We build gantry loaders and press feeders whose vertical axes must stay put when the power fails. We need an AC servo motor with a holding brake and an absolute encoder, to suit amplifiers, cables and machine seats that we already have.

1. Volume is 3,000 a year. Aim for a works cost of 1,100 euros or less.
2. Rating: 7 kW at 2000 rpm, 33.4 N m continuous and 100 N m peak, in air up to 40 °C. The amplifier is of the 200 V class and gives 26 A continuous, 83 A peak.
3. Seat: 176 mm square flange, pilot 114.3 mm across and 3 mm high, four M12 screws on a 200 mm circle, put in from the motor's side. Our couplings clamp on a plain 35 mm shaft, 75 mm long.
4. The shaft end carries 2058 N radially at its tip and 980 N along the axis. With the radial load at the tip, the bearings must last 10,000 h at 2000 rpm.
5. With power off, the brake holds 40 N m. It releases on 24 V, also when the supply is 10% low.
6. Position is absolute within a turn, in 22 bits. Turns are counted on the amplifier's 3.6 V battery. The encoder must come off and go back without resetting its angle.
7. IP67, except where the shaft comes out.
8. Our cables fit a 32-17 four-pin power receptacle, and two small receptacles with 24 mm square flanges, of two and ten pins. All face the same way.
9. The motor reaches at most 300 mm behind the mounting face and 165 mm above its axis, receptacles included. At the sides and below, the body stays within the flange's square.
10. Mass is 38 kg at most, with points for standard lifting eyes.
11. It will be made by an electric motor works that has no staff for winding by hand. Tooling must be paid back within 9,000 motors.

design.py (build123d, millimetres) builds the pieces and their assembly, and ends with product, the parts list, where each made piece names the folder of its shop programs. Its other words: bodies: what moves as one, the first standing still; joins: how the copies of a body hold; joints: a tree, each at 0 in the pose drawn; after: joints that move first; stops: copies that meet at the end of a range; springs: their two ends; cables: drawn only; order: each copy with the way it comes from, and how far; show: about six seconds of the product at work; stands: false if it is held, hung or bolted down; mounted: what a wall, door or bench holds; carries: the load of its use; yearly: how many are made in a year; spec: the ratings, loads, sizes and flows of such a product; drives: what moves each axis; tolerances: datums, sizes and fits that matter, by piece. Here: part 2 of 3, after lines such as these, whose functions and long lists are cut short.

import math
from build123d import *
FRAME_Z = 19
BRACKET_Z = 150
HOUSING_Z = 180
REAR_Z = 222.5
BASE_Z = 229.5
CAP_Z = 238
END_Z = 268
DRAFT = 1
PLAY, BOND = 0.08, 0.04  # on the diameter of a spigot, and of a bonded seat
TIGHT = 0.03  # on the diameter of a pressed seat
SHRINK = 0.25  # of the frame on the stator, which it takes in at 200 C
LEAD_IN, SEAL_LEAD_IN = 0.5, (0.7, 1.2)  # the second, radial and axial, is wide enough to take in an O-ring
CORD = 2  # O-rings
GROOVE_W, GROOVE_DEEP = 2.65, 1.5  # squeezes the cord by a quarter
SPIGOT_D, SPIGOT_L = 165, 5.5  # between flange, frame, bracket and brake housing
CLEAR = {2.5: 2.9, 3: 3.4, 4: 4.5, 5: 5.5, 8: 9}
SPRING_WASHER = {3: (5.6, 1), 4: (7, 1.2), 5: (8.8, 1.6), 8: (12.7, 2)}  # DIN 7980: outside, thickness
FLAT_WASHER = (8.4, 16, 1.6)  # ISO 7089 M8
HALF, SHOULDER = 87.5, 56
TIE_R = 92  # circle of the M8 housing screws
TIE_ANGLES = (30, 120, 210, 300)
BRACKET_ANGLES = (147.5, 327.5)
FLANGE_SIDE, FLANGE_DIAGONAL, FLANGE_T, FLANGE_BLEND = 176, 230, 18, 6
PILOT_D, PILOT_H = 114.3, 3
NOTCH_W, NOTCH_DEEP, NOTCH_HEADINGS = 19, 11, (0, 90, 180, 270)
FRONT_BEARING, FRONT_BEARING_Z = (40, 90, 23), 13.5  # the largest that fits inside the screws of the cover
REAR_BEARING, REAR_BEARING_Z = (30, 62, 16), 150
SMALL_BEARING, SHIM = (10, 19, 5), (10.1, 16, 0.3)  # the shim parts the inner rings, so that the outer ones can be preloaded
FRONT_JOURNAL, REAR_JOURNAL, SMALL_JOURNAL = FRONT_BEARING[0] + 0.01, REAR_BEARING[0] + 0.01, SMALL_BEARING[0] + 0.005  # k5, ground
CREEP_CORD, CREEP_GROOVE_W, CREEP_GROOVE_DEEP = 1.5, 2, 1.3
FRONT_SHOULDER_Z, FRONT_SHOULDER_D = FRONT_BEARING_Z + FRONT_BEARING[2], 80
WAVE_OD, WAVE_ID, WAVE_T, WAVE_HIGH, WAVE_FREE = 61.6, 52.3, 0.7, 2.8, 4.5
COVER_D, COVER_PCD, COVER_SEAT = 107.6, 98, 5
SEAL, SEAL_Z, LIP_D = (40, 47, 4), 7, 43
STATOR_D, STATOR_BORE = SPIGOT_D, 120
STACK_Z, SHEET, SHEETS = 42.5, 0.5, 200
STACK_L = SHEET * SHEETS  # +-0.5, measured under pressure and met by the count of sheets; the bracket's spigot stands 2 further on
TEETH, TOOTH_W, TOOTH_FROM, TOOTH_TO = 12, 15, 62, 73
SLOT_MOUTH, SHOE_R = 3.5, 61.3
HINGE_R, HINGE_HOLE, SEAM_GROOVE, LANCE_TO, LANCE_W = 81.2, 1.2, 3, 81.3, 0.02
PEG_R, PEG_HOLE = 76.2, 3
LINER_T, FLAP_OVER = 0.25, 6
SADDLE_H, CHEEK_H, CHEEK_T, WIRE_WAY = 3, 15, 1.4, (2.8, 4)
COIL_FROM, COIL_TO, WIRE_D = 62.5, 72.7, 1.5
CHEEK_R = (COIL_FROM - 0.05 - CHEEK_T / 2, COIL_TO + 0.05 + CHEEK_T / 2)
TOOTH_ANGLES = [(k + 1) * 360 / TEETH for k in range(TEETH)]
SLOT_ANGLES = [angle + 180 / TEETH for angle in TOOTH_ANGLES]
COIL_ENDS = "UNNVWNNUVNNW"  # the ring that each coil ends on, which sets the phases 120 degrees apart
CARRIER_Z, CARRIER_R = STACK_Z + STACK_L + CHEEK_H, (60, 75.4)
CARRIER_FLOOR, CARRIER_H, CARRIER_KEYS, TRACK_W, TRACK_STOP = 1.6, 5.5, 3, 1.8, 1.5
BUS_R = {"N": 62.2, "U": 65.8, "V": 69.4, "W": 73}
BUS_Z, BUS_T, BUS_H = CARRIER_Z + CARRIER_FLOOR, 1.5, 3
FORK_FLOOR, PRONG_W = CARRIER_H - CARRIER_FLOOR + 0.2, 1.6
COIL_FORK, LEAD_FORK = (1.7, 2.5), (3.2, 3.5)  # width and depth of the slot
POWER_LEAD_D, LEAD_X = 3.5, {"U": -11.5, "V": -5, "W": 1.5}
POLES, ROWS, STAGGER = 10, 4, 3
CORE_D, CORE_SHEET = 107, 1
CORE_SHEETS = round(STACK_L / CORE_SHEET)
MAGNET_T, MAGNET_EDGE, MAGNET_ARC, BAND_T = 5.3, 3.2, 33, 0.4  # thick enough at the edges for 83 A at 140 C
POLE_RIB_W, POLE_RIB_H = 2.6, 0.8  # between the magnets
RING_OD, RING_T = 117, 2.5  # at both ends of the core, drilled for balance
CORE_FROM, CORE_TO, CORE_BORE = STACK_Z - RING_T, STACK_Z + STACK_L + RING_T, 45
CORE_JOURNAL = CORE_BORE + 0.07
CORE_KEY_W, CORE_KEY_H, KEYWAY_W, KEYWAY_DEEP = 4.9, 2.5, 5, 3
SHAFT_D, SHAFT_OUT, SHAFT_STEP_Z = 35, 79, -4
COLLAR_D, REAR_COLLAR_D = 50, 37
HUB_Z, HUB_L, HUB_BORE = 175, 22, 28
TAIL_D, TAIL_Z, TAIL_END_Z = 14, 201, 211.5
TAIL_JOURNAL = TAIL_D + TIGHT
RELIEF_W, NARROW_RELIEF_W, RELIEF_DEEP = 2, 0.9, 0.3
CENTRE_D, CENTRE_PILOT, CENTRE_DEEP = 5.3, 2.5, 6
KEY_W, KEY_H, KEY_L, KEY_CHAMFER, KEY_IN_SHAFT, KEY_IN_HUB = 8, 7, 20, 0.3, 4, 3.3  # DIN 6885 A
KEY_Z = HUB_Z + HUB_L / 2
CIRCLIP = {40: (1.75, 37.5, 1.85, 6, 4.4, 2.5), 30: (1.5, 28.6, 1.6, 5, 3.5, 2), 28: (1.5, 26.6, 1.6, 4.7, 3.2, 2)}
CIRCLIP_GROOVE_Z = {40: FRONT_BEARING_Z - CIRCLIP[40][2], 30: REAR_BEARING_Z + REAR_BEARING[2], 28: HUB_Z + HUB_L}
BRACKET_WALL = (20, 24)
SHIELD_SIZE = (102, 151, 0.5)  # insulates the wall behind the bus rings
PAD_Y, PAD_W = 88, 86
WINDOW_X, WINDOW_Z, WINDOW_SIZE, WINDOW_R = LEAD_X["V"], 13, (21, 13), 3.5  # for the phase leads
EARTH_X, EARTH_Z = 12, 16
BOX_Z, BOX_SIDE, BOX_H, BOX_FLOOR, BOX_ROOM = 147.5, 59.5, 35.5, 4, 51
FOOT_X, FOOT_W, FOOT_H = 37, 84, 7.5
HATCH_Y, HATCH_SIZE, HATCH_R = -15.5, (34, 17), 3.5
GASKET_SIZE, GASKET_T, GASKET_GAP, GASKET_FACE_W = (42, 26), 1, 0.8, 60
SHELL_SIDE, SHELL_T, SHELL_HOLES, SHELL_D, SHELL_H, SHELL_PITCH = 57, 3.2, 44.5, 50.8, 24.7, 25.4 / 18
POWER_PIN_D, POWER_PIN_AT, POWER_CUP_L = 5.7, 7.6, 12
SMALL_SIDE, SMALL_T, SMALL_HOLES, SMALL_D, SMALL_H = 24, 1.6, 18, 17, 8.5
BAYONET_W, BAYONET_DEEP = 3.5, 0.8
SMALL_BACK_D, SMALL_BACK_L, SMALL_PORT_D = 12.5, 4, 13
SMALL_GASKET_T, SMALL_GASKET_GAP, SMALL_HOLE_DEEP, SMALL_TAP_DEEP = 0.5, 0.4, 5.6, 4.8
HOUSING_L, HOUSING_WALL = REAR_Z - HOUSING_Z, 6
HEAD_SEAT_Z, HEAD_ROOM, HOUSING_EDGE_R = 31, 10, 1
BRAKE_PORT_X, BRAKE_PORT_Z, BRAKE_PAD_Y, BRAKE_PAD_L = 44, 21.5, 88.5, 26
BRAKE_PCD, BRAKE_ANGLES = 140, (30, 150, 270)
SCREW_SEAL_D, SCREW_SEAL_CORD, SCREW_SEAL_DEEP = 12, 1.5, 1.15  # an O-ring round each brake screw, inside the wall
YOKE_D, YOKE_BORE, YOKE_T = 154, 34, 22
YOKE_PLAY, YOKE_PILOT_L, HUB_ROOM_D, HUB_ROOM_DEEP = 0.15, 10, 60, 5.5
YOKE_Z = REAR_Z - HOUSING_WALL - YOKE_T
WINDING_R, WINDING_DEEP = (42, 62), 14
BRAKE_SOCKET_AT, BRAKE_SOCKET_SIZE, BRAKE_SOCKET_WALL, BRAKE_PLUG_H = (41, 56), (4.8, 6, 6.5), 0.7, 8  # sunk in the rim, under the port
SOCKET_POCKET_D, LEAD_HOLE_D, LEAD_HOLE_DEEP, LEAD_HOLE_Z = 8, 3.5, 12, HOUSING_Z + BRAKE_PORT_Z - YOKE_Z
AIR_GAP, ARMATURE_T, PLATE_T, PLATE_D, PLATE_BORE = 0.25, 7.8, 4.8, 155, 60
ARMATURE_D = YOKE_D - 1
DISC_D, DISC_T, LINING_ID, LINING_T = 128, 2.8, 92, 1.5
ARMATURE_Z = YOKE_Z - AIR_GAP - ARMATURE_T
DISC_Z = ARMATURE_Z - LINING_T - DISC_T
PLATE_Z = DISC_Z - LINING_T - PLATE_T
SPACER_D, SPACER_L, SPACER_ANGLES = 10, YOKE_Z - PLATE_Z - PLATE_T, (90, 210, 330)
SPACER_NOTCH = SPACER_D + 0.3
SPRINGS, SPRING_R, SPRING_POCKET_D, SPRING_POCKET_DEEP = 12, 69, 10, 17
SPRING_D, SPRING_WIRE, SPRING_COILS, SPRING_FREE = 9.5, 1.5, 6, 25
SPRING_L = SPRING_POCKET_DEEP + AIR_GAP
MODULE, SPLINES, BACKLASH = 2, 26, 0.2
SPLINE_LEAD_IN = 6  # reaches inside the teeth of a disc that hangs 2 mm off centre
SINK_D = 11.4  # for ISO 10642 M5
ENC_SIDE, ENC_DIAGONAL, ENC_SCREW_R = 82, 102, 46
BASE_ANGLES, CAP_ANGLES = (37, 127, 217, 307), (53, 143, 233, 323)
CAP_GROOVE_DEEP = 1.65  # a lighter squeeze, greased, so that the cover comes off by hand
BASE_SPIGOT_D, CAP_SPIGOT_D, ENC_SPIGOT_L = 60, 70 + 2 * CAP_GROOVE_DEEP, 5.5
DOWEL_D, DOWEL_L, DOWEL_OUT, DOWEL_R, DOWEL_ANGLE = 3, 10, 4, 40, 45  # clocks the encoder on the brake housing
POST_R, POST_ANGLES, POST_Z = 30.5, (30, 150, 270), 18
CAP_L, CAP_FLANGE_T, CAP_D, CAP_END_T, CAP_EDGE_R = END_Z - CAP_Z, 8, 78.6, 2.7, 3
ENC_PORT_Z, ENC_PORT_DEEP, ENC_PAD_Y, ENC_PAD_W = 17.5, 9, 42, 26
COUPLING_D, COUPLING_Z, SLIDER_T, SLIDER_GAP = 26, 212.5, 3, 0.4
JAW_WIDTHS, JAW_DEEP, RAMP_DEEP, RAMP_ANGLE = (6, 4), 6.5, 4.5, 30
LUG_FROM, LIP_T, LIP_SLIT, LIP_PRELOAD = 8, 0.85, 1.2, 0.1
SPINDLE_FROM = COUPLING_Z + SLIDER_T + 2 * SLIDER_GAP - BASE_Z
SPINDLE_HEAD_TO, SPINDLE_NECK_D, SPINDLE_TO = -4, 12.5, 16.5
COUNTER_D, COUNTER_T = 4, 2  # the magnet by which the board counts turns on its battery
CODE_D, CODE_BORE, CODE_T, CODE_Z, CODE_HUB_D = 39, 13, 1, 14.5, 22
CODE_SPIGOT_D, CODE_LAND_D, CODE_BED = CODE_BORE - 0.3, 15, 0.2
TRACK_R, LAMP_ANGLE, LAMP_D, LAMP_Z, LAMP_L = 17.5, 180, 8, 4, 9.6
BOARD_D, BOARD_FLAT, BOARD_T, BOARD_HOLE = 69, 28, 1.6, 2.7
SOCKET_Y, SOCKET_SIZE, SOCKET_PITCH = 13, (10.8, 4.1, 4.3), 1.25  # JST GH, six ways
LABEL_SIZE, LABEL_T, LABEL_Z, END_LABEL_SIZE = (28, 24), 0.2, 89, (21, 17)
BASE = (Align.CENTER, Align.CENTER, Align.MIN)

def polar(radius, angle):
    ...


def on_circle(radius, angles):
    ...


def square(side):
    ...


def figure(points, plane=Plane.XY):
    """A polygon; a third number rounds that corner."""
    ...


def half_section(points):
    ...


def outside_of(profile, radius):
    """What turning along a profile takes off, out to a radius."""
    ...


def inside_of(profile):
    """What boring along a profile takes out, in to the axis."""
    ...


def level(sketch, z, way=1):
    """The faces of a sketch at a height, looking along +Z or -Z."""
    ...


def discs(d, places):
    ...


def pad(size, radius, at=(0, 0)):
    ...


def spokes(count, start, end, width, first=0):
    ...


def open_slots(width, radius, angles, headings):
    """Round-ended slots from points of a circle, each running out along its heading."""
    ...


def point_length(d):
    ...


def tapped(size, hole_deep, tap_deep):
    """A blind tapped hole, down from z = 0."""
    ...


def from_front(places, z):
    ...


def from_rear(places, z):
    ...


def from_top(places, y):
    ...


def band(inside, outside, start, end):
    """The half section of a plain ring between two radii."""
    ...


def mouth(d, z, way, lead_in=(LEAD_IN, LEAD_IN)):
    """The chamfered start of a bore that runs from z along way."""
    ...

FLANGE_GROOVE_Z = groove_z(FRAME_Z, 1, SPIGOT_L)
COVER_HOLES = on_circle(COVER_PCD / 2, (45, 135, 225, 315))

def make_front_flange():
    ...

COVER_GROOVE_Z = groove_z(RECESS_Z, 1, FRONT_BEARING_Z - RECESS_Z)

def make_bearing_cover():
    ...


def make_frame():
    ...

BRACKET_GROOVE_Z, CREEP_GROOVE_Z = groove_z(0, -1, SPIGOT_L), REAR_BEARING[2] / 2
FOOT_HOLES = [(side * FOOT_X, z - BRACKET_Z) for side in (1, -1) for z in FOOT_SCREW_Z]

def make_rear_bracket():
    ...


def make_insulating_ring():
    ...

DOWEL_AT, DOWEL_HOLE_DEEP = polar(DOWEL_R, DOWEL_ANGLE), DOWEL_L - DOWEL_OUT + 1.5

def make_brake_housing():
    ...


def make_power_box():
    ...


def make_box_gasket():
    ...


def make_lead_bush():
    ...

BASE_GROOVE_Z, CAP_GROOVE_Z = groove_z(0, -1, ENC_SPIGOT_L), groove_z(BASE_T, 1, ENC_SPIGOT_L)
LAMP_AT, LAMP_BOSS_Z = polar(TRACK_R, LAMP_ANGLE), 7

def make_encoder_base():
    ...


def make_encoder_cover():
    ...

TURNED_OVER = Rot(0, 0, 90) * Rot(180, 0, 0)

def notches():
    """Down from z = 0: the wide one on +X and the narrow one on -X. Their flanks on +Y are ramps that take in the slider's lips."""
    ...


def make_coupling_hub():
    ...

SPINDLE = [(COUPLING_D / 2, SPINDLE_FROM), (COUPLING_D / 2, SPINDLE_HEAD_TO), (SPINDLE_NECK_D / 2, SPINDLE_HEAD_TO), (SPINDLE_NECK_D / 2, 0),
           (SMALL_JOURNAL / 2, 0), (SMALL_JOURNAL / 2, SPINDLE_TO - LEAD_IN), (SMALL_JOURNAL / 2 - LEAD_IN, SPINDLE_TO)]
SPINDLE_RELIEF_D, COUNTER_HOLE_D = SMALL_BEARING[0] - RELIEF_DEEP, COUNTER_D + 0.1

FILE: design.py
def make_encoder_shaft():
    with BuildPart() as spindle:
        revolve(half_section([(0, SPINDLE_FROM + JAW_DEEP), (TAIL_D / 2, SPINDLE_FROM + JAW_DEEP), (TAIL_D / 2, SPINDLE_FROM), *SPINDLE, (0, SPINDLE_TO)]), Axis.Z)
        add(tube(SPINDLE_RELIEF_D, SPINDLE_NECK_D, NARROW_RELIEF_W), mode=Mode.SUBTRACT)
        with Locations(Pos(0, 0, SPINDLE_FROM) * TURNED_OVER):
            add(notches(), mode=Mode.SUBTRACT)
        with Locations((0, 0, SPINDLE_TO)):
            Hole(COUNTER_HOLE_D / 2, COUNTER_T)
    return spindle.part


SMALL_BEARING_Z = (0, SMALL_BEARING[2] + SHIM[2])
CODE_HUB_Z = SMALL_BEARING_Z[1] + SMALL_BEARING[2]
CODE_HUB_L, CODE_SEAT, CODE_HUB_BORE = SPINDLE_TO - CODE_HUB_Z, CODE_Z - CODE_HUB_Z, SMALL_BEARING[0] + BOND
CODE_HUB = [(SPINDLE_NECK_D / 2, 0), (SPINDLE_NECK_D / 2, 1.5), (CODE_HUB_D / 2, 1.5), (CODE_HUB_D / 2, CODE_SEAT - CODE_BED),
            (CODE_LAND_D / 2 + CODE_BED, CODE_SEAT - CODE_BED), (CODE_LAND_D / 2, CODE_SEAT), (CODE_SPIGOT_D / 2, CODE_SEAT),
            (CODE_SPIGOT_D / 2, CODE_HUB_L - 0.3), (CODE_SPIGOT_D / 2 - 0.3, CODE_HUB_L)]


def make_code_hub():
    with BuildPart() as hub:
        revolve(half_section([(CODE_HUB_BORE / 2, 0.3), (CODE_HUB_BORE / 2 + 0.3, 0), *CODE_HUB, (CODE_HUB_BORE / 2, CODE_HUB_L)]), Axis.Z)
    return hub.part


def slider_lugs():
    """Down from z = 0, each a rigid block and a lip, which is drawn as far into the flank of its notch as it is bent."""
    lean = math.tan(math.radians(DRAFT / 2))
    start, end = LUG_FROM, COUPLING_D / 2 - 0.8
    with BuildPart() as lugs:
        for way, wide in zip((1, -1), JAW_WIDTHS):
            flank, lip = -wide / 2 - SLIDER_GAP * lean, wide / 2 + LIP_PRELOAD + (SLIDER_GAP + RAMP_DEEP) * lean
            for low, high in ((flank, lip - LIP_T - LIP_SLIT), (lip - LIP_T - 2 * JAW_DEEP * lean, lip)):
                extrude(level(pad((end - start, high - low), 0.2, (way * (start + end) / 2, (low + high) / 2)), 0, -1), JAW_DEEP, taper=DRAFT / 2)
    return lugs.part


def make_slider():
    with BuildPart() as slider:
        add(tube(TAIL_D - 2, COUPLING_D, SLIDER_T))
        with Locations(Pos(0, 0, 0), Pos(0, 0, SLIDER_T) * TURNED_OVER):
            add(slider_lugs())
    return slider.part


def make_encoder_board():
    with BuildPart() as board:
        with BuildSketch():
            Circle(BOARD_D / 2)
            with Locations((0, BOARD_FLAT)):
                Rectangle(BOARD_D, BOARD_D, align=(Align.CENTER, Align.MIN), mode=Mode.SUBTRACT)
            with Locations(*on_circle(POST_R, POST_ANGLES)):
                Circle(BOARD_HOLE / 2, mode=Mode.SUBTRACT)
        extrude(amount=BOARD_T)
    return board.part


# ---------------------------------------------------------------- stator; a tooth points along +X
def slot_outline(mouth_to):
    """The slot that lies on +X, from one side of its mouth round to the other."""
    c, s = polar(1, 180 / TEETH)
    side = [(mouth_to, SLOT_MOUTH / 2), (SHOE_R, SLOT_MOUTH / 2), *[(u * c + TOOTH_W / 2 * s, u * s - TOOTH_W / 2 * c) for u in (TOOTH_FROM, TOOTH_TO)]]
    return [*[(x, -y) for x, y in side], (TOOTH_TO / c, 0), *side[::-1]]


def make_lamination():
    with BuildPart() as lamination:
        with BuildSketch():
            Circle((STATOR_D + SHRINK) / 2)
            Circle(STATOR_BORE / 2, mode=Mode.SUBTRACT)
            with PolarLocations(0, TEETH, SLOT_ANGLES[0]):
                Polygon(*slot_outline(STATOR_BORE / 2 - 2), align=None, mode=Mode.SUBTRACT)
            with Locations(*on_circle(PEG_R, TOOTH_ANGLES)):
                Circle(PEG_HOLE / 2, mode=Mode.SUBTRACT)
            with Locations(*on_circle(HINGE_R, SLOT_ANGLES[:-1])):
                Circle(HINGE_HOLE / 2, mode=Mode.SUBTRACT)
            with Locations(polar(STATOR_D / 2, SLOT_ANGLES[-1])):
                Circle(SEAM_GROOVE / 2, mode=Mode.SUBTRACT)
            add(spokes(TEETH, TOOTH_TO, LANCE_TO, LANCE_W, SLOT_ANGLES[0]), mode=Mode.SUBTRACT)
        extrude(amount=SHEET)
    return lamination.part


def make_slot_liner():
    """Its two flaps are folded in after winding: they shut the slot's mouth, and part the two coils out to their heads."""
    with BuildPart() as liner:
        with BuildSketch() as sketch:
            Polygon(*slot_outline(0)[1:-1], align=None)
            add(offset(sketch.face(), -LINER_T, kind=Kind.INTERSECTION, mode=Mode.PRIVATE), mode=Mode.SUBTRACT)
        extrude(amount=STACK_L)
        with Locations((SHOE_R, 0, -FLAP_OVER)):
            Box(TOOTH_TO + 2 - SHOE_R, 2 * LINER_T, STACK_L + 2 * FLAP_OVER, align=(Align.MIN, Align.CENTER, Align.MIN))
    return liner.part


def make_insulator():
    saddle_w, (inner, outer), (way_w, way_deep) = TOOTH_W + 2 * LINER_T, CHEEK_R, WIRE_WAY
    with BuildPart() as insulator:
        with BuildSketch(Plane.YZ.offset(inner)):
            add(figure([(-saddle_w / 2, 0), (saddle_w / 2, 0), (saddle_w / 2 - 0.1, SADDLE_H, 2.8), (0.1 - saddle_w / 2, SADDLE_H, 2.8)]))
        extrude(amount=outer - inner)
        extrude(level(pad((CHEEK_T, 26), 0.5, (inner, 0)), 0), CHEEK_H, taper=0.6)
        extrude(level(pad((CHEEK_T, 35), 0.5, (outer, 0)), 0), CHEEK_H, taper=0.6)
        extrude(level(pad((5, 10), 1, (PEG_R - 0.6, 0)), 0), CHEEK_T, taper=DRAFT)  # foot on the yoke
        extrude(level(discs(PEG_HOLE - 0.05, [(PEG_R, 0)]), 0, -1), 2, taper=DRAFT)
        with BuildSketch(Plane.YZ.offset(inner), Plane.YZ.offset(outer)):  # for the coil's end, and for a key of the carrier
            add(figure([(-way_w / 2, CHEEK_H - way_deep), (way_w / 2, CHEEK_H - way_deep), (way_w / 2 + 0.1, CHEEK_H), (-way_w / 2 - 0.1, CHEEK_H)]))
        extrude(amount=CHEEK_T, both=True, mode=Mode.SUBTRACT)
    return insulator.part


def coil_build(radius):
    """How thick the winding lies beside the tooth at a radius."""
    return radius * math.tan(math.pi / TEETH) - 0.4 - TOOTH_W / 2 - LINER_T


def make_coil():
    wide, long = TOOTH_W + 2 * LINER_T, STACK_L + 2 * SADDLE_H
    with BuildPart() as coil:
        for radius in (COIL_FROM, COIL_TO):
            with BuildSketch(Plane((radius, 0, STACK_L / 2), x_dir=(0, 1, 0), z_dir=(1, 0, 0))):
                build = coil_build(radius)
                RectangleRounded(wide + 2 * build, long + 2 * build, build + 2.7)
        loft(ruled=True)
        with BuildSketch(Plane((COIL_FROM, 0, STACK_L / 2), x_dir=(0, 1, 0), z_dir=(1, 0, 0))):
            RectangleRounded(wide, long, 2.7)
        extrude(amount=COIL_TO - COIL_FROM, mode=Mode.SUBTRACT)
    return coil.part


def bus_forks(ring):
    """Angle, width and depth of a ring's forks: one for each coil that ends on it, and one for the lead of a phase."""
    forks = [(angle % 360, *COIL_FORK) for angle, end in zip(TOOTH_ANGLES, COIL_ENDS) if end == ring]
    if ring in LEAD_X:
        forks.append((math.degrees(math.acos(LEAD_X[ring] / BUS_R[ring])), *LEAD_FORK))
    return sorted(forks)


def fork_half(ring, slot):
    """Half the angle that a fork takes of its ring."""
    return math.degrees((slot / 2 + PRONG_W) / BUS_R[ring])


def bus_span(ring):
    """The angles at which a ring starts and ends."""
    first, *_, last = bus_forks(ring)
    return first[0] - fork_half(ring, first[1]), last[0] + fork_half(ring, last[1])


def make_ring_carrier():
    (inner, outer), half = CARRIER_R, TRACK_W / 2
    tracks = [p for r in BUS_R.values() for p in ((r - half - 0.05, CARRIER_H), (r - half, CARRIER_FLOOR), (r + half, CARRIER_FLOOR), (r + half + 0.05, CARRIER_H))]
    with BuildSketch() as stops:  # at both ends of each ring
        for ring, r in BUS_R.items():
            for end, way in zip(bus_span(ring), (-1, 1)):
                with PolarLocations(r, 1, end + way * math.degrees((TRACK_STOP / 2 + 0.4) / r)):
                    Rectangle(TRACK_W + 1, TRACK_STOP)
    with BuildSketch() as keys:  # drop into the outer cheeks
        with PolarLocations(CHEEK_R[1], CARRIER_KEYS, TOOTH_ANGLES[0]):
            Rectangle(CHEEK_T, WIRE_WAY[0] - 0.05)
    with BuildPart() as carrier:
        revolve(half_section([(inner, 0), (inner + 0.08, CARRIER_H), *tracks, (outer - 0.08, CARRIER_H), (outer, 0)]), Axis.Z)
        extrude(level(stops.sketch, CARRIER_FLOOR), BUS_H, taper=DRAFT)
        extrude(level(keys.sketch, 0, -1), WIRE_WAY[1] - 1, taper=DRAFT)
    return carrier.part


def make_bus_ring(ring):
    """Starts on +X and runs round toward +Y."""
    r, (start, end) = BUS_R[ring], bus_span(ring)
    with BuildPart() as bar:
        revolve(band(r - BUS_T / 2, r + BUS_T / 2, 0, BUS_H), Axis.Z, end - start)
        for angle, slot, deep in bus_forks(ring):
            half = fork_half(ring, slot)
            revolve(band(r - BUS_T / 2, r + BUS_T / 2, BUS_H, FORK_FLOOR + deep).rotate(Axis.Z, angle - half - start), Axis.Z, 2 * half)
            with Locations(Location((*polar(r, angle - start), FORK_FLOOR), (0, 0, angle - start))):
                Box(2 * BUS_T, slot, deep, align=BASE, mode=Mode.SUBTRACT)
    return bar.part


def make_bus_ring_u():
    return make_bus_ring("U")


def make_bus_ring_v():
    return make_bus_ring("V")


def make_bus_ring_w():
    return make_bus_ring("W")


def make_star_ring():
    return make_bus_ring("N")


# ---------------------------------------------------------------- rotor
def step_up(d, z, way):
    """The chamfered start of a diameter that runs from z along way."""
    return [(d / 2 - LEAD_IN, z), (d / 2, z + way * LEAD_IN)]


SHAFT_FRONT = [(SHAFT_D / 2 - 1, -SHAFT_OUT), (SHAFT_D / 2, 1 - SHAFT_OUT), (SHAFT_D / 2, SHAFT_STEP_Z), *step_up(FRONT_JOURNAL, SHAFT_STEP_Z, 1),
               (FRONT_JOURNAL / 2, FRONT_SHOULDER_Z), (COLLAR_D / 2, FRONT_SHOULDER_Z)]
SHAFT_REAR = [*step_up(TAIL_JOURNAL, TAIL_END_Z, -1), (TAIL_JOURNAL / 2, TAIL_Z), *step_up(HUB_BORE - 0.02, TAIL_Z, -1), (HUB_BORE / 2 - 0.01, HUB_Z),
              (REAR_JOURNAL / 2 - 0.3, HUB_Z), (REAR_JOURNAL / 2, HUB_Z - 0.3), (REAR_JOURNAL / 2, REAR_BEARING_Z),
              (REAR_COLLAR_D / 2, REAR_BEARING_Z), (REAR_COLLAR_D / 2, CORE_TO + LEAD_IN), *step_up(CORE_JOURNAL, CORE_TO + LEAD_IN, -1),
              (CORE_JOURNAL / 2, CORE_FROM), (COLLAR_D / 2, CORE_FROM)]
# Grooves as (diameter of the floor, from, to): run-outs for the grinding wheel, and seats of circlips
FRONT_GROOVES = [(SHAFT_D - 2 * RELIEF_DEEP, SHAFT_STEP_Z - RELIEF_W, SHAFT_STEP_Z), (FRONT_BEARING[0] - 2 * RELIEF_DEEP, FRONT_SHOULDER_Z - RELIEF_W, FRONT_SHOULDER_Z),
                 (CIRCLIP[40][1], CIRCLIP_GROOVE_Z[40], FRONT_BEARING_Z)]
REAR_GROOVES = [(REAR_BEARING[0] - 2 * RELIEF_DEEP, REAR_BEARING_Z, REAR_BEARING_Z + RELIEF_W),
                *[(CIRCLIP[d][1], CIRCLIP_GROOVE_Z[d], CIRCLIP_GROOVE_Z[d] + CIRCLIP[d][2]) for d in (30, 28)]]
NARROW_GROOVES = [(d - 2 * RELIEF_DEEP, z, z + NARROW_RELIEF_W) for d, z in ((TAIL_D, TAIL_Z), (CORE_BORE, CORE_FROM))]
KEYWAY_ENDS = (STACK_Z, CORE_TO + KEYWAY_W)  # centres of its round ends; the second lies past the journal

KEY_PLACE = from_top([(0, KEY_Z)], HUB_BORE / 2 - KEY_IN_SHAFT)[0]


def centre_hole():
    """DIN 332 A, down from z = 0."""
    cone = (CENTRE_D - CENTRE_PILOT) / 2 / math.tan(math.radians(30))
    with BuildPart() as hole:
        revolve(half_section([(0, 0), (CENTRE_D / 2, 0), (CENTRE_PILOT / 2, -cone), (CENTRE_PILOT / 2, -CENTRE_DEEP), (0, -CENTRE_DEEP - point_length(CENTRE_PILOT))]), Axis.Z)
    return hole.part


def make_shaft():
    with BuildPart() as shaft:
        revolve(half_section([(0, -SHAFT_OUT), *SHAFT_FRONT, *SHAFT_REAR[::-1], (0, TAIL_END_Z)]), Axis.Z)
        for d, start, end in FRONT_GROOVES + REAR_GROOVES + NARROW_GROOVES:
            revolve(band(d / 2, d / 2 + 2, start, end), Axis.Z, mode=Mode.SUBTRACT)
        with Locations(*from_front([(0, 0)], -SHAFT_OUT), *from_rear([(0, 0)], TAIL_END_Z)):
            add(centre_hole(), mode=Mode.SUBTRACT)
        with BuildSketch(KEY_PLACE):
            SlotOverall(KEY_L, KEY_W, rotation=90)
        extrude(amount=KEY_H, mode=Mode.SUBTRACT)
        with BuildSketch(*from_top([(0, sum(KEYWAY_ENDS) / 2)], CORE_BORE / 2 - KEYWAY_DEEP)):
            SlotCenterToCenter(KEYWAY_ENDS[1] - KEYWAY_ENDS[0], KEYWAY_W, rotation=90)
        extrude(amount=2 * KEYWAY_DEEP, mode=Mode.SUBTRACT)
    return shaft.part


POLE_ANGLES = [90 + STAGGER / 2 + k * 360 / POLES for k in range(POLES)]  # half the stagger off the key


def make_rotor_lamination():
    with BuildPart() as lamination:
        with BuildSketch():
            Circle(CORE_D / 2)
            add(spokes(POLES, CORE_D / 2 - 1, CORE_D / 2 + POLE_RIB_H, POLE_RIB_W, POLE_ANGLES[0] + 180 / POLES))
            Circle(CORE_BORE / 2, mode=Mode.SUBTRACT)
            with Locations((0, CORE_BORE / 2)):
                RectangleRounded(CORE_KEY_W, 2 * CORE_KEY_H, CORE_SHEET / 2)
        extrude(amount=CORE_SHEET)
    return lamination.part


def make_magnet():
    r, half = CORE_D / 2, MAGNET_ARC / 2
    with BuildPart() as magnet:
        with BuildSketch():
            with BuildLine():
                ThreePointArc(polar(r, -half), (r, 0), polar(r, half))
                Line(polar(r, half), polar(r + MAGNET_EDGE, half))
                ThreePointArc(polar(r + MAGNET_EDGE, half), (r + MAGNET_T, 0), polar(r + MAGNET_EDGE, -half))
                Line(polar(r + MAGNET_EDGE, -half), polar(r, -half))
            make_face()
        extrude(amount=STACK_L / ROWS, dir=(0, 0, 1))
    return magnet.part


def tube(inside, outside, length):
    with BuildPart() as ring:
        with BuildSketch():
            Circle(outside / 2)
            Circle(inside / 2, mode=Mode.SUBTRACT)
        extrude(amount=length)
    return ring.part


def make_magnet_band():
    return tube(CORE_D + 2 * MAGNET_T, CORE_D + 2 * (MAGNET_T + BAND_T), STACK_L)


RING_BORE = [*mouth(CORE_BORE, 0, 1, (0.3, 0.3)), (CORE_BORE / 2, RING_T)]


def make_balance_ring():
    with BuildPart() as ring:
        revolve(half_section([*RING_BORE[::-1], (RING_OD / 2, 0), (RING_OD / 2, RING_T)]), Axis.Z)
    return ring.part


# ---------------------------------------------------------------- brake
SPRING_PLACES = on_circle(SPRING_R, [15 + k * 360 / SPRINGS for k in range(SPRINGS)])
SPACER_PLACES = on_circle(BRAKE_PCD / 2, SPACER_ANGLES)
SPACER_HOLE_DEEP, SPACER_TAP_DEEP = 11.5, 9
YOKE_HOLE_DEEP, YOKE_TAP_DEEP = 15.5, 13  # blind, so that no water creeps in along the threads
YOKE_FIXTURE_HOLES = on_circle((YOKE_BORE + HUB_ROOM_D) / 4, BRAKE_ANGLES)  # hold it down on the mill
YOKE_FRONT = [(ARMATURE_D / 2, 0), (ARMATURE_D / 2, YOKE_T - YOKE_PILOT_L)]
YOKE_PILOT = [*step_up(YOKE_D - YOKE_PLAY, YOKE_T, -1), ((YOKE_D - YOKE_PLAY) / 2, YOKE_T - YOKE_PILOT_L)]
YOKE_INSIDE = [(HUB_ROOM_D / 2, 0), (HUB_ROOM_D / 2, HUB_ROOM_DEEP), (YOKE_BORE / 2, HUB_ROOM_DEEP), (YOKE_BORE / 2, YOKE_T)]


def make_brake_yoke():
    with BuildPart() as yoke:
        revolve(half_section([*YOKE_INSIDE[::-1], *YOKE_FRONT, *YOKE_PILOT[::-1]]), Axis.Z)
        add(tube(2 * WINDING_R[0], 2 * WINDING_R[1], WINDING_DEEP), mode=Mode.SUBTRACT)
        with Locations(*SPRING_PLACES):
            Cylinder(SPRING_POCKET_D / 2, SPRING_POCKET_DEEP, align=BASE, mode=Mode.SUBTRACT)
        with Locations(*from_rear(on_circle(BRAKE_PCD / 2, BRAKE_ANGLES), YOKE_T)):
            add(tapped(8, YOKE_HOLE_DEEP, YOKE_TAP_DEEP), mode=Mode.SUBTRACT)
        with Locations(*YOKE_FIXTURE_HOLES):
            Hole(CLEAR[5] / 2)
        with Locations(*from_front(SPACER_PLACES, 0)):
            add(tapped(5, SPACER_HOLE_DEEP, SPACER_TAP_DEEP), mode=Mode.SUBTRACT)
        with Locations(*from_top([(BRAKE_SOCKET_AT[0], LEAD_HOLE_Z)], BRAKE_SOCKET_AT[1])):
            Cylinder(SOCKET_POCKET_D / 2, YOKE_D / 4, align=BASE, mode=Mode.SUBTRACT)
            Hole(LEAD_HOLE_D / 2, LEAD_HOLE_DEEP)
    return yoke.part


def make_brake_coil():
    return tube(2 * WINDING_R[0] + 0.4, 2 * WINDING_R[1] - 0.4, WINDING_DEEP - 1)


def make_armature():
    with BuildPart() as armature:
        with BuildSketch():
            Circle(ARMATURE_D / 2)
            Circle(PLATE_BORE / 2, mode=Mode.SUBTRACT)
            add(open_slots(SPACER_NOTCH, BRAKE_PCD / 2, SPACER_ANGLES, SPACER_ANGLES), mode=Mode.SUBTRACT)
        extrude(amount=ARMATURE_T)
    return armature.part


def make_fixed_plate():
    with BuildPart() as plate:
        add(tube(PLATE_BORE, PLATE_D, PLATE_T))
        with Locations(*from_front(SPACER_PLACES, 0)):
            CounterSinkHole(CLEAR[5] / 2, SINK_D / 2, counter_sink_angle=90)
    return plate.part


def make_spacer():
    # Faced to the measured thickness of armature and lined disc, which sets the air gap
    return tube(CLEAR[5], SPACER_D, SPACER_L)


def make_brake_spring():
    return tube(SPRING_D - 2 * SPRING_WIRE, SPRING_D, SPRING_L)


def spline_flank(radii, thicker):
    """Half the angle of an involute tooth at each radius, in degrees."""
    pitch_r, pressure = MODULE * SPLINES / 2, math.radians(20)
    base_r = pitch_r * math.cos(pressure)
    involute = lambda a: math.tan(a) - a
    half = (math.pi * MODULE / 2 + thicker) / (2 * pitch_r) + involute(pressure)
    return [(r, math.degrees(half - involute(math.acos(min(base_r / r, 1))))) for r in radii]


def spline_outline(flank):
    with BuildSketch() as sketch:
        with BuildLine():
            step = 360 / SPLINES
            for at in (k * step for k in range(SPLINES)):
                up, down = [polar(r, at - a) for r, a in flank], [polar(r, at + a) for r, a in flank[::-1]]
                ThreePointArc(*up)
                ThreePointArc(up[-1], polar(flank[-1][0], at), down[0])
                ThreePointArc(*down)
                ThreePointArc(down[-1], polar(flank[0][0], at + step / 2), polar(flank[0][0], at + step - flank[0][1]))
        make_face()
    return sketch.sketch


SPLINE_R = MODULE * SPLINES / 2
HUB_MOUTH = [(HUB_BORE / 2 + 0.3, 0), (HUB_BORE / 2, 0.3)]
HUB_NOSE = [(SPLINE_R + MODULE - SPLINE_LEAD_IN, HUB_L), (SPLINE_R + MODULE + 0.5, HUB_L - SPLINE_LEAD_IN - 0.5)]
HUB_FLANK = spline_flank((SPLINE_R - 1.25 * MODULE, SPLINE_R, SPLINE_R + MODULE), 0)
DISC_FLANK = spline_flank((SPLINE_R - 0.75 * MODULE, SPLINE_R + 0.5, SPLINE_R + 1.15 * MODULE), BACKLASH)


def make_brake_hub():
    with BuildPart() as hub:
        extrude(spline_outline(HUB_FLANK), HUB_L, dir=(0, 0, 1))
        revolve(inside_of([*HUB_MOUTH, (HUB_BORE / 2, HUB_L)]), Axis.Z, mode=Mode.SUBTRACT)
        revolve(outside_of(HUB_NOSE, SPLINE_R + 2 * MODULE), Axis.Z, mode=Mode.SUBTRACT)
        Box(HUB_BORE / 2 + KEY_IN_HUB, KEY_W, HUB_L, align=(Align.MIN, Align.CENTER, Align.MIN), mode=Mode.SUBTRACT)
    return hub.part


def make_brake_disc():
    with BuildPart() as disc:
        Cylinder(DISC_D / 2, DISC_T, align=BASE)
        extrude(spline_outline(DISC_FLANK), DISC_T, dir=(0, 0, 1), mode=Mode.SUBTRACT)
    return disc.part


def make_lining():
    return tube(LINING_ID, DISC_D, LINING_T)


# ---------------------------------------------------------------- bought parts
def make_cap_screw(size, length):
    head, key = {4: (7, 3), 5: (8.5, 4), 8: (13, 6)}[size]
    with BuildPart() as screw:
        revolve(half_section([(0, -length), (size / 2 - 0.5, -length), (size / 2, 0.5 - length), (size / 2, 0), (head / 2, 0), (head / 2, size, size / 10), (0, size)]), Axis.Z)
        with BuildSketch(Plane.XY.offset(size)):
            RegularPolygon(key / 2, 6, major_radius=False)
        extrude(amount=-0.55 * size, mode=Mode.SUBTRACT)
    return screw.part


def make_pan_screw(size, length):
    head, high = {2.5: (5, 2.1), 3: (5.6, 2.4), 4: (8, 3.1)}[size]
    with BuildPart() as screw:
        revolve(half_section([(0, -length), (size / 2 - 0.3, -length), (size / 2, 0.3 - length), (size / 2, 0), (head / 2, 0), (head / 2, high, 0.55 * high), (0, high)]), Axis.Z)
        with BuildSketch(Plane.XY.offset(high)):
            Rectangle(size, size / 4)
            Rectangle(size / 4, size)
        extrude(amount=-high / 2, mode=Mode.SUBTRACT)
    return screw.part


def make_countersunk_screw():
    with BuildPart() as screw:
        revolve(half_section([(0, -25), (2, -25), (2.5, -24.5), (2.5, -3.1), (5.6, 0), (0, 0)]), Axis.Z)
        with BuildSketch():
            RegularPolygon(1.5, 6, major_radius=False)
        extrude(amount=-2.2, mode=Mode.SUBTRACT)
    return screw.part


def make_spring_washer(size):
    outside, thick = SPRING_WASHER[size]
    with BuildPart() as washer:
        add(tube(size + 0.2, outside, thick))
        with Locations(Location((outside / 2, 0, thick / 2), (30, 0, 0))):
            Box(outside / 2, 0.3, 4 * thick, mode=Mode.SUBTRACT)
    return washer.part


def ball_track(bearing, play=0.0):
    """The room that the balls sweep."""
    bore, outside, wide = bearing
    with BuildSketch(Plane.XZ) as track:
        with Locations(((bore + outside) / 4, wide / 2)):
            Circle(0.15 * (outside - bore) + play)
    return track.sketch


def make_inner_ring(bearing):
    bore, outside, wide = bearing
    r, edge = bore / 2 + 0.16 * (outside - bore), wide / 20
    with BuildPart() as ring:
        revolve(half_section([(bore / 2, 0, edge), (r, 0), (r, wide), (bore / 2, wide, edge)]), Axis.Z)
        revolve(ball_track(bearing, 0.02), Axis.Z, mode=Mode.SUBTRACT)
    return ring.part


def make_outer_ring(bearing):
    """With balls and seals."""
    bore, outside, wide = bearing
    r, seal, edge = bore / 2 + 0.16 * (outside - bore) + 0.2, outside / 2 - 0.13 * (outside - bore), wide / 20
    with BuildPart() as ring:
        revolve(half_section([(r, edge), (seal, edge), (seal, 0), (outside / 2, 0, edge), (outside / 2, wide, edge), (seal, wide), (seal, wide - edge), (r, wide - edge)]), Axis.Z)
        revolve(ball_track(bearing), Axis.Z)
    return ring.part


def make_wave_washer():
    wave = (WAVE_HIGH + 0.2 - WAVE_T) / 2
    rims = [Edge.make_spline([(*polar(d / 2, a), wave + wave * math.cos(math.radians(3 * a))) for a in range(0, 360, 10)], periodic=True) for d in (WAVE_ID, WAVE_OD)]
    with BuildPart() as washer:
        extrude(Face.make_surface_from_curves(*rims), amount=WAVE_T, dir=(0, 0, 1))
    return washer.part


def make_circlip(shaft_d):
    thick, groove, _, lug, wide, hole = CIRCLIP[shaft_d]
    inner, gap, lug_w = groove / 2, 0.14 * shaft_d, 2 * hole
    across = (gap + lug_w) / 2
    with BuildPart() as clip:
        with BuildSketch():
            with Locations((0, 0.2 * wide)):
                Circle(inner + 0.8 * wide)
            with Locations((-across, -0.6 * inner), (across, -0.6 * inner)):
                Rectangle(lug_w, inner + lug, align=(Align.CENTER, Align.MAX))
            Circle(inner + lug, mode=Mode.INTERSECT)
            Circle(inner, mode=Mode.SUBTRACT)
            Rectangle(gap, inner + 2 * lug, align=(Align.CENTER, Align.MAX), mode=Mode.SUBTRACT)
            down = math.sqrt((inner + lug - hole) ** 2 - across**2)
            with Locations((-across, -down), (across, -down)):
                Circle(hole / 2, mode=Mode.SUBTRACT)
        extrude(amount=thick)
    return clip.part


def make_dowel_pin():
    with BuildPart() as pin:
        Cylinder(DOWEL_D / 2, DOWEL_L, align=BASE)
        chamfer(pin.edges().filter_by(GeomType.CIRCLE), DOWEL_D / 10)
    return pin.part


def make_key():
    with BuildPart() as key:
        with BuildSketch():
            SlotOverall(KEY_L, KEY_W)
        extrude(amount=KEY_H)
        chamfer(key.faces().sort_by(Axis.Z)[0].edges() + key.faces().sort_by(Axis.Z)[-1].edges(), KEY_CHAMFER)
    return key.part


def make_o_ring(bore, cord=CORD):
    with BuildPart() as ring:
        Torus((bore + cord) / 2, cord / 2)
    return ring.part


def make_lip_seal():
    r, outside, wide = SEAL[0] / 2, SEAL[1] / 2, SEAL[2]
    with BuildPart() as seal:
        revolve(half_section([(r + 0.5, 0), (outside, 0), (outside, wide), (outside - 1, wide), (outside - 1, 1.2), (r + 1.4, 1.2), (r + 0.9, wide - 0.6), (r - 0.15, wide - 1)]), Axis.Z)
    return seal.part


def thread_crests(d, pitch, start, count):
    return [p for k in range(count) for p in ((d / 2 - 0.55 * pitch, start + k * pitch), (d / 2, start + (k + 0.4) * pitch), (d / 2, start + (k + 0.6) * pitch))]


def receptacle_flange(side, holes, screw, bore):
    with BuildSketch() as sketch:
        RectangleRounded(side, side, (side - holes) / 2.5)
        with Locations(*square(holes)):
            Circle(CLEAR[screw] / 2, mode=Mode.SUBTRACT)
        Circle(bore / 2, mode=Mode.SUBTRACT)
    return sketch.sketch


def make_power_receptacle():
    r, root = SHELL_D / 2, SHELL_D / 2 - 0.55 * SHELL_PITCH
    with BuildPart() as shell:
        extrude(receptacle_flange(SHELL_SIDE, SHELL_HOLES, 4, 40), SHELL_T)
        revolve(half_section([(0, -5), (22, -5), (22, 0), (root, SHELL_T), *thread_crests(SHELL_D, SHELL_PITCH, 8, 11), (root, SHELL_H - 1), (root - 0.5, SHELL_H),
                              (r - 2.6, SHELL_H), (r - 2.6, 6), (0, 6)]), Axis.Z)
        with Locations((0, r - 3, 6)):
            Box(2, 2.4, SHELL_H - 7, align=BASE)  # key
        with Locations(*square(2 * POWER_PIN_AT)):
            Hole((POWER_PIN_D - TIGHT) / 2)
    return shell.part


def make_power_pin():
    r = POWER_PIN_D / 2
    with BuildPart() as pin:
        revolve(half_section([(0, -6), (2.2, -6), (2.2, -POWER_CUP_L), (3.4, -POWER_CUP_L), (3.4, -5), (r, -5), (r, SHELL_H - 2, r - 0.2), (0, SHELL_H - 2)]), Axis.Z)
    return pin.part


BRAKE_PINS = [(0, -2.2), (0, 2.2)]
ENCODER_PINS = [(x, y) for y, row in ((2.6, (2.2, 0, -2.2)), (0, (3.3, 1.1, -1.1, -3.3)), (-2.6, (2.2, 0, -2.2))) for x in row]  # 1 to 10


def make_small_receptacle(pins, pin_d):
    r = SMALL_D / 2
    with BuildPart() as shell:
        extrude(receptacle_flange(SMALL_SIDE, SMALL_HOLES, 2.5, 10), SMALL_T)
        revolve(half_section([(0, -SMALL_BACK_L), (SMALL_BACK_D / 2, -SMALL_BACK_L), (SMALL_BACK_D / 2, 0), (r - 0.55, SMALL_T), *thread_crests(SMALL_D, 1, 3.8, 4),
                              (r - 0.55, SMALL_H - 0.6), (r - 0.55, SMALL_H), (r - 1.6, SMALL_H), (r - 1.6, 1), (0, 1)]), Axis.Z)
        with Locations((0, r - 1.7, 1)):
            Box(1.2, 1.2, SMALL_H - 1.5, align=BASE)  # key
        with Locations((0, BAYONET_DEEP - r, SMALL_T + 1)):  # groove through the thread, for the bayonet plug
            Box(BAYONET_W, 2, SMALL_H, align=(Align.CENTER, Align.MAX, Align.MIN), mode=Mode.SUBTRACT)
        with Locations(*from_rear(pins, -SMALL_BACK_L - 2.5)):
            Cylinder(pin_d / 2, SMALL_BACK_L + SMALL_H + 1, align=BASE)
    return shell.part


def make_receptacle_gasket(side, holes, screw, bore, thick):
    with BuildPart() as gasket:
        extrude(receptacle_flange(side, holes, screw, bore), thick)
    return gasket.part


LUG_T, LUG_REACH, LUG_H = 0.8, 7, 11


def make_earth_lug():
    with BuildPart() as lug:
        with BuildSketch():
            Circle(4)
            Rectangle(5.4, LUG_REACH, align=(Align.CENTER, Align.MIN))
            Circle(2.15, mode=Mode.SUBTRACT)
        extrude(amount=LUG_T)
        with Locations((0, LUG_REACH, 0)):
            Cylinder(2.7, LUG_H, align=BASE)
        with Locations((0, LUG_REACH, 3)):
            Cylinder(2.05, LUG_H, align=BASE, mode=Mode.SUBTRACT)
    return lug.part


def make_lamp():
    with BuildPart() as lamp:
        Cylinder((LAMP_D - BOND) / 2, LAMP_L, align=BASE)
    return lamp.part


def make_counter_magnet():
    with BuildPart() as magnet:
        Cylinder(COUNTER_D / 2, COUNTER_T, align=BASE)
    return magnet.part


def make_brake_socket():
    wide, long, high = BRAKE_SOCKET_SIZE
    with BuildPart() as socket:
        Box(wide, long, high, align=BASE)
        with Locations((0, 0, 2 * BRAKE_SOCKET_WALL)):
            Box(wide - 2 * BRAKE_SOCKET_WALL, long - 2 * BRAKE_SOCKET_WALL, high, align=BASE, mode=Mode.SUBTRACT)
            Box(wide, 1.6, high, align=(Align.MIN, Align.CENTER, Align.MIN), mode=Mode.SUBTRACT)  # keyway
    return socket.part


def make_brake_plug():
    wide, long, _ = BRAKE_SOCKET_SIZE
    with BuildPart() as plug:
        Box(wide - 2 * BRAKE_SOCKET_WALL + TIGHT, long - 2 * BRAKE_SOCKET_WALL, BRAKE_PLUG_H, align=BASE)
        Box(wide / 2, 1.4, BRAKE_PLUG_H, align=(Align.MIN, Align.CENTER, Align.MIN))
    return plug.part


def make_board_socket():
    with BuildPart() as socket:
        Box(*SOCKET_SIZE, align=BASE)
        with Locations((0, 0.8, 0.7)):
            Box(SOCKET_SIZE[0] - 2, SOCKET_SIZE[1], 2.8, align=BASE, mode=Mode.SUBTRACT)
            Box(4, SOCKET_SIZE[1], 3.2, align=BASE, mode=Mode.SUBTRACT)  # keyway
    return socket.part


def make_lead_plug():
    with BuildPart() as plug:
        Box(SOCKET_SIZE[0] - 2 + TIGHT, 5.7, 2.8, align=(Align.CENTER, Align.MIN, Align.MIN))
        Box(3.9, 5.7, 3.1, align=(Align.CENTER, Align.MIN, Align.MIN))
    return plug.part


def make_label(size):
    with BuildPart() as label:
        extrude(pad(size, 1.5), LABEL_T)
    return label.part


# ---------------------------------------------------------------- places
AXIS_HEIGHT = FLANGE_SIDE / 2
MOTOR = Location(Plane((0, 0, AXIS_HEIGHT), x_dir=(-1, 0, 0), z_dir=(0, 1, 0)))
FLIP = Rot(180, 0, 0)


def at(z, angle=0):
    return MOTOR * Pos(0, 0, z) * Rot(0, 0, angle)


def each(places, piece, lift=0):
    return [MOTOR * place * Pos(0, 0, lift) * piece for place in places]


def spot(x, y, z):
    """A point of the motor's own frame, in the product's."""
    return [-x, z, y + AXIS_HEIGHT]


def heading(x, y, z):
    return [-x, z, y]


def at_bus(ring):
    return at(BUS_Z, bus_span(ring)[0])


# The rear half of the rotor's sheets is turned over about the key, and its magnets follow the ribs.
CORE_PLACES = [at(STACK_Z + k * CORE_SHEET) if k < CORE_SHEETS / 2 else at(STACK_Z + (k + 1) * CORE_SHEET) * Rot(0, 180, 0) for k in range(CORE_SHEETS)]
MAGNET_PLACES = [(STACK_Z + row * STACK_L / ROWS, angle - STAGGER * (row >= ROWS / 2)) for row in range(ROWS) for angle in POLE_ANGLES]
SHELL_Y = PAD_Y + BOX_H + GASKET_GAP
BOX_PLACE, SHELL_PLACE = from_top([(0, BOX_Z)], PAD_Y), from_top([(0, BOX_Z)], SHELL_Y)
SMALL_PORTS = [(BRAKE_PORT_X, BRAKE_PAD_Y + SMALL_GASKET_GAP, HOUSING_Z + BRAKE_PORT_Z), (0, ENC_PAD_Y + SMALL_GASKET_GAP, CAP_Z + ENC_PORT_Z)]
SMALL_PLACES = [Location(port, (-90, 0, 0)) for port in SMALL_PORTS]
BRAKE_SOCKET_PLACE = from_top([(BRAKE_SOCKET_AT[0], YOKE_Z + LEAD_HOLE_Z)], BRAKE_SOCKET_AT[1])
EARTH_PLACE = from_top([(EARTH_X, BRACKET_Z + EARTH_Z)], PAD_Y)
FLANGE_SCREWS = from_front(on_circle(TIE_R, TIE_ANGLES), NOTCH_DEEP)
BRACKET_SCREWS = from_rear(on_circle(TIE_R, BRACKET_ANGLES), HOUSING_Z)
HOUSING_SCREWS = from_rear(on_circle(TIE_R, TIE_ANGLES), HOUSING_Z + HEAD_SEAT_Z)
BRAKE_SCREWS = from_rear(on_circle(BRAKE_PCD / 2, BRAKE_ANGLES), REAR_Z)
BOX_SCREWS = from_top([(x, BRACKET_Z + z) for x, z in FOOT_HOLES], PAD_Y + FOOT_H)
SHELL_SCREWS = from_top([(x, BOX_Z + z) for x, z in square(SHELL_HOLES)], SHELL_Y + SHELL_T)
BASE_SCREWS = from_rear(on_circle(ENC_SCREW_R, BASE_ANGLES), CAP_Z)
CAP_SCREWS = from_rear(on_circle(ENC_SCREW_R, CAP_ANGLES), CAP_Z + CAP_FLANGE_T)
BOARD_Z = BASE_Z + POST_Z

if __name__ == "__main__":
    lamination, liner, insulator, coil, magnet = make_lamination(), make_slot_liner(), make_insulator(), make_coil(), make_magnet()
    rotor_lamination, balance_ring, lining = make_rotor_lamination(), make_balance_ring(), make_lining()
    large_o_ring, m4x12 = make_o_ring(SPIGOT_D - 2 * GROOVE_DEEP), make_cap_screw(4, 12)
    small_inner, small_outer, m25x6 = make_inner_ring(SMALL_BEARING), make_outer_ring(SMALL_BEARING), make_pan_screw(2.5, 6)
    under = {size: thick for size, (_, thick) in SPRING_WASHER.items()}
    assembly = Compound(children=[
        at(0) * make_front_flange(),  # Front flange-1
        at(0) * make_bearing_cover(),  # Bearing cover-1
        at(FRAME_Z) * make_frame(),  # Frame-1
        at(BRACKET_Z) * make_rear_bracket(),  # Rear bracket-1
        at(HOUSING_Z) * make_brake_housing(),  # Brake housing-1
        at(BASE_Z) * make_encoder_base(),  # Encoder base-1
        at(CAP_Z) * make_encoder_cover(),  # Encoder cover-1
        *each(BOX_PLACE, make_power_box()),  # Power box
        *[at(STACK_Z + k * SHEET) * lamination for k in range(SHEETS)],  # Lamination
        *[at(STACK_Z, a) * liner for a in SLOT_ANGLES],  # Slot liner
        *[at(STACK_Z, a) * FLIP * insulator for a in TOOTH_ANGLES],  # Insulator
        *[at(STACK_Z + STACK_L, a) * insulator for a in TOOTH_ANGLES],  # Insulator
        *[at(STACK_Z, a) * coil for a in TOOTH_ANGLES],  # Stator coil
        at(CARRIER_Z) * make_ring_carrier(),  # Ring carrier-1
        at_bus("U") * make_bus_ring_u(),  # Bus ring U-1
        at_bus("V") * make_bus_ring_v(),  # Bus ring V-1
        at_bus("W") * make_bus_ring_w(),  # Bus ring W-1
        at_bus("N") * make_star_ring(),  # Star ring-1
        at(BRACKET_Z + BRACKET_WALL[0] - SHIELD_SIZE[2]) * make_insulating_ring(),  # Insulating ring-1
        at(0) * make_shaft(),  # Shaft-1
        *[place * rotor_lamination for place in CORE_PLACES],  # Rotor lamination
        *[at(z, angle) * magnet for z, angle in MAGNET_PLACES],  # Magnet
        at(STACK_Z) * make_magnet_band(),  # Magnet band-1
        *[at(z) * balance_ring for z in (CORE_FROM, CORE_TO - RING_T)],  # Balance ring
        at(FRONT_BEARING_Z) * make_inner_ring(FRONT_BEARING),  # Front bearing inner-1
        at(FRONT_BEARING_Z) * make_outer_ring(FRONT_BEARING),  # Front bearing outer-1
        at(REAR_BEARING_Z) * make_inner_ring(REAR_BEARING),  # Rear bearing inner-1
        at(REAR_BEARING_Z) * make_outer_ring(REAR_BEARING),  # Rear bearing outer-1
        at(REAR_BEARING_Z + REAR_BEARING[2]) * make_wave_washer(),  # Wave washer-1
        at(FRONT_BEARING_Z - CIRCLIP[40][0]) * make_circlip(40),  # Front circlip-1
        at(CIRCLIP_GROOVE_Z[30]) * make_circlip(30),  # Rear circlip-1
        at(CIRCLIP_GROOVE_Z[28]) * make_circlip(28),  # Hub circlip-1
        at(SEAL_Z) * make_lip_seal(),  # Lip seal-1
        *each([KEY_PLACE * Rot(0, 0, 90)], make_key()),  # Key
        at(HUB_Z, 90) * make_brake_hub(),  # Brake hub-1
        at(DISC_Z, 90) * make_brake_disc(),  # Brake disc-1
        *[at(z) * lining for z in (DISC_Z - LINING_T, DISC_Z + DISC_T)],  # Lining
        at(YOKE_Z) * make_brake_yoke(),  # Brake yoke-1
        at(YOKE_Z + 1) * make_brake_coil(),  # Brake coil-1
        at(ARMATURE_Z) * make_armature(),  # Armature-1
        at(PLATE_Z) * make_fixed_plate(),  # Fixed plate-1
        *each(from_rear(SPACER_PLACES, PLATE_Z + PLATE_T), make_spacer()),  # Spacer
        *each(from_rear(SPRING_PLACES, YOKE_Z - AIR_GAP), make_brake_spring()),  # Brake spring
        *each(from_front(SPACER_PLACES, PLATE_Z + 0.1), make_countersunk_screw()),  # Plate screw
        *each(BRAKE_SOCKET_PLACE, make_brake_socket()),  # Brake socket
        *each(BRAKE_SOCKET_PLACE, make_brake_plug(), 2 * BRAKE_SOCKET_WALL),  # Brake plug
        at(BASE_Z + DOWEL_OUT - DOWEL_L) * Pos(*DOWEL_AT) * make_dowel_pin(),  # Encoder dowel-1
        at(TAIL_Z) * make_coupling_hub(),  # Coupling hub-1
        at(COUPLING_Z + SLIDER_GAP) * make_slider(),  # Coupling slider-1
        at(BASE_Z) * make_encoder_shaft(),  # Encoder shaft-1
        *[at(BASE_Z + z) * small_inner for z in SMALL_BEARING_Z],  # Encoder bearing inner
        *[at(BASE_Z + z) * small_outer for z in SMALL_BEARING_Z],  # Encoder bearing outer
        at(BASE_Z + SMALL_BEARING[2]) * tube(*SHIM),  # Shim-1
        at(BASE_Z + CODE_HUB_Z) * make_code_hub(),  # Code hub-1

        at(BASE_Z + CODE_Z) * tube(CODE_BORE, CODE_D, CODE_T),  # Code disc-1
        at(BASE_Z + LAMP_Z) * Pos(*LAMP_AT) * make_lamp(),  # Encoder lamp-1
        at(BASE_Z + SPINDLE_TO - COUNTER_T) * make_counter_magnet(),  # Counter magnet-1
        at(BOARD_Z) * make_encoder_board(),  # Encoder board-1
        at(BOARD_Z + BOARD_T) * Pos(0, SOCKET_Y) * make_board_socket(),  # Board socket-1
        at(BOARD_Z + BOARD_T + 0.7) * Pos(0, SOCKET_Y + 0.8 - SOCKET_SIZE[1] / 2) * make_lead_plug(),  # Lead plug-1
        *each(from_rear(on_circle(POST_R, POST_ANGLES), BOARD_Z + BOARD_T), m25x6),  # Board screw
        *[at(z) * large_o_ring for z in (FLANGE_GROOVE_Z, BRACKET_Z + BRACKET_GROOVE_Z, HOUSING_Z + BRACKET_GROOVE_Z)],  # Housing O-ring
        at(COVER_GROOVE_Z) * make_o_ring(FRONT_BEARING[1] - 2 * GROOVE_DEEP),  # Front O-ring-1
        at(BRACKET_Z + CREEP_GROOVE_Z) * make_o_ring(REAR_BEARING[1], CREEP_CORD),  # Bearing O-ring-1
        *each(BRAKE_SCREWS, make_o_ring(SCREW_SEAL_D - 2 * SCREW_SEAL_CORD, SCREW_SEAL_CORD), SCREW_SEAL_DEEP / 2 - HOUSING_WALL),  # Screw O-ring
        at(BASE_Z + BASE_GROOVE_Z) * make_o_ring(BASE_SPIGOT_D - 2 * GROOVE_DEEP),  # Base O-ring-1
        at(BASE_Z + CAP_GROOVE_Z) * make_o_ring(CAP_SPIGOT_D - 2 * CAP_GROOVE_DEEP),  # Cover O-ring-1
        *each(from_top([(0, BOX_Z - HATCH_Y)], PAD_Y), make_box_gasket()),  # Box gasket
        *each(from_top([(WINDOW_X, BRACKET_Z + WINDOW_Z)], PAD_Y), make_lead_bush()),  # Lead bush
        *each(SHELL_PLACE, make_receptacle_gasket(SHELL_SIDE, SHELL_HOLES, 4, 45, GASKET_T), -GASKET_GAP),  # Power gasket
        *each(SHELL_PLACE, make_power_receptacle()),  # Power receptacle
        *each(from_top([(x, BOX_Z + z) for x, z in square(2 * POWER_PIN_AT)], SHELL_Y), make_power_pin()),  # Power pin
        *each(SMALL_PLACES, make_receptacle_gasket(SMALL_SIDE, SMALL_HOLES, 2.5, SMALL_PORT_D, SMALL_GASKET_T), -SMALL_GASKET_GAP),  # Small gasket
        *each(SMALL_PLACES[:1], make_small_receptacle(BRAKE_PINS, 1.6)),  # Brake receptacle
        *each(SMALL_PLACES[1:], make_small_receptacle(ENCODER_PINS, 0.8)),  # Encoder receptacle
        *each([place * Pos(*hole) for place in SMALL_PLACES for hole in square(SMALL_HOLES)], m25x6, SMALL_T),  # Small receptacle screw
        *each(EARTH_PLACE, make_earth_lug()),  # Earth lug
        *each(EARTH_PLACE, make_pan_screw(4, 8), LUG_T + under[4]),  # Earth screw
        *each(from_front(COVER_HOLES, COVER_SEAT - PILOT_H), m4x12),  # Cover screw
        *each(FLANGE_SCREWS, make_cap_screw(8, 25), under[8]),  # Flange screw
        *each(BRACKET_SCREWS, make_cap_screw(8, 50), under[8]),  # Bracket screw
        *each(HOUSING_SCREWS, make_cap_screw(8, 80), under[8]),  # Housing screw
        *each(BRAKE_SCREWS, make_cap_screw(8, 20), FLAT_WASHER[2] + under[8]),  # Brake screw
        *each(BOX_SCREWS, make_cap_screw(5, 16), under[5]),  # Box screw
        *each(SHELL_SCREWS, m4x12, under[4]),  # Power receptacle screw
        *each(BASE_SCREWS, make_cap_screw(4, 16), under[4]),  # Encoder screw
        *each(CAP_SCREWS, make_pan_screw(3, 16), under[3]),  # Encoder cover screw
        *each(BRAKE_SCREWS, tube(*FLAT_WASHER)),  # Flat washer
        *each(FLANGE_SCREWS + BRACKET_SCREWS + HOUSING_SCREWS + [p * Pos(0, 0, FLAT_WASHER[2]) for p in BRAKE_SCREWS], make_spring_washer(8)),  # Spring washer M8
        *each(BOX_SCREWS, make_spring_washer(5)),  # Spring washer M5
        *each(SHELL_SCREWS + BASE_SCREWS + [EARTH_PLACE[0] * Pos(0, 0, LUG_T)], make_spring_washer(4)),  # Spring washer M4
        *each(CAP_SCREWS, make_spring_washer(3)),  # Spring washer M3
        *each([Location((side * HALF, 0, LABEL_Z), (0, side * 90, 0)) for side in (1, -1)], make_label(LABEL_SIZE)),  # Rating label
        at(END_Z) * make_label(END_LABEL_SIZE),  # Encoder label-1
    ])


# ---------------------------------------------------------------- product
def copies(name, first, last=None):
    """Copies 1 to first, or first to last."""
    return [f"{name}-{k}" for k in (range(first, last + 1) if last else range(1, first + 1))]


def made(folder, material, finish, **more):
    return {"folder": folder, "material": material, "finish": finish, **more}


def bought(name, finish, material=None, grams=None, **more):
    return {"bought": name, "finish": finish, **({"material": material} if material else {}), **({"grams": grams} if grams else {}), **more}


def fit(d, z, size, **more):
    """A diameter that is held closer, or to another side, than its process leaves it: a class, or [under, over]."""
    return {"at": [d / 2, 0, z], "size": size, **more}


FRONT, REAR, TOP = [0, -1, 0], [0, 1, 0], [0, 0, 1]


def put(names, way=None, travel=None, **more):
    return {"put": [names] if isinstance(names, str) else names, **({"from": way, "travel": travel} if way else {}), **more}
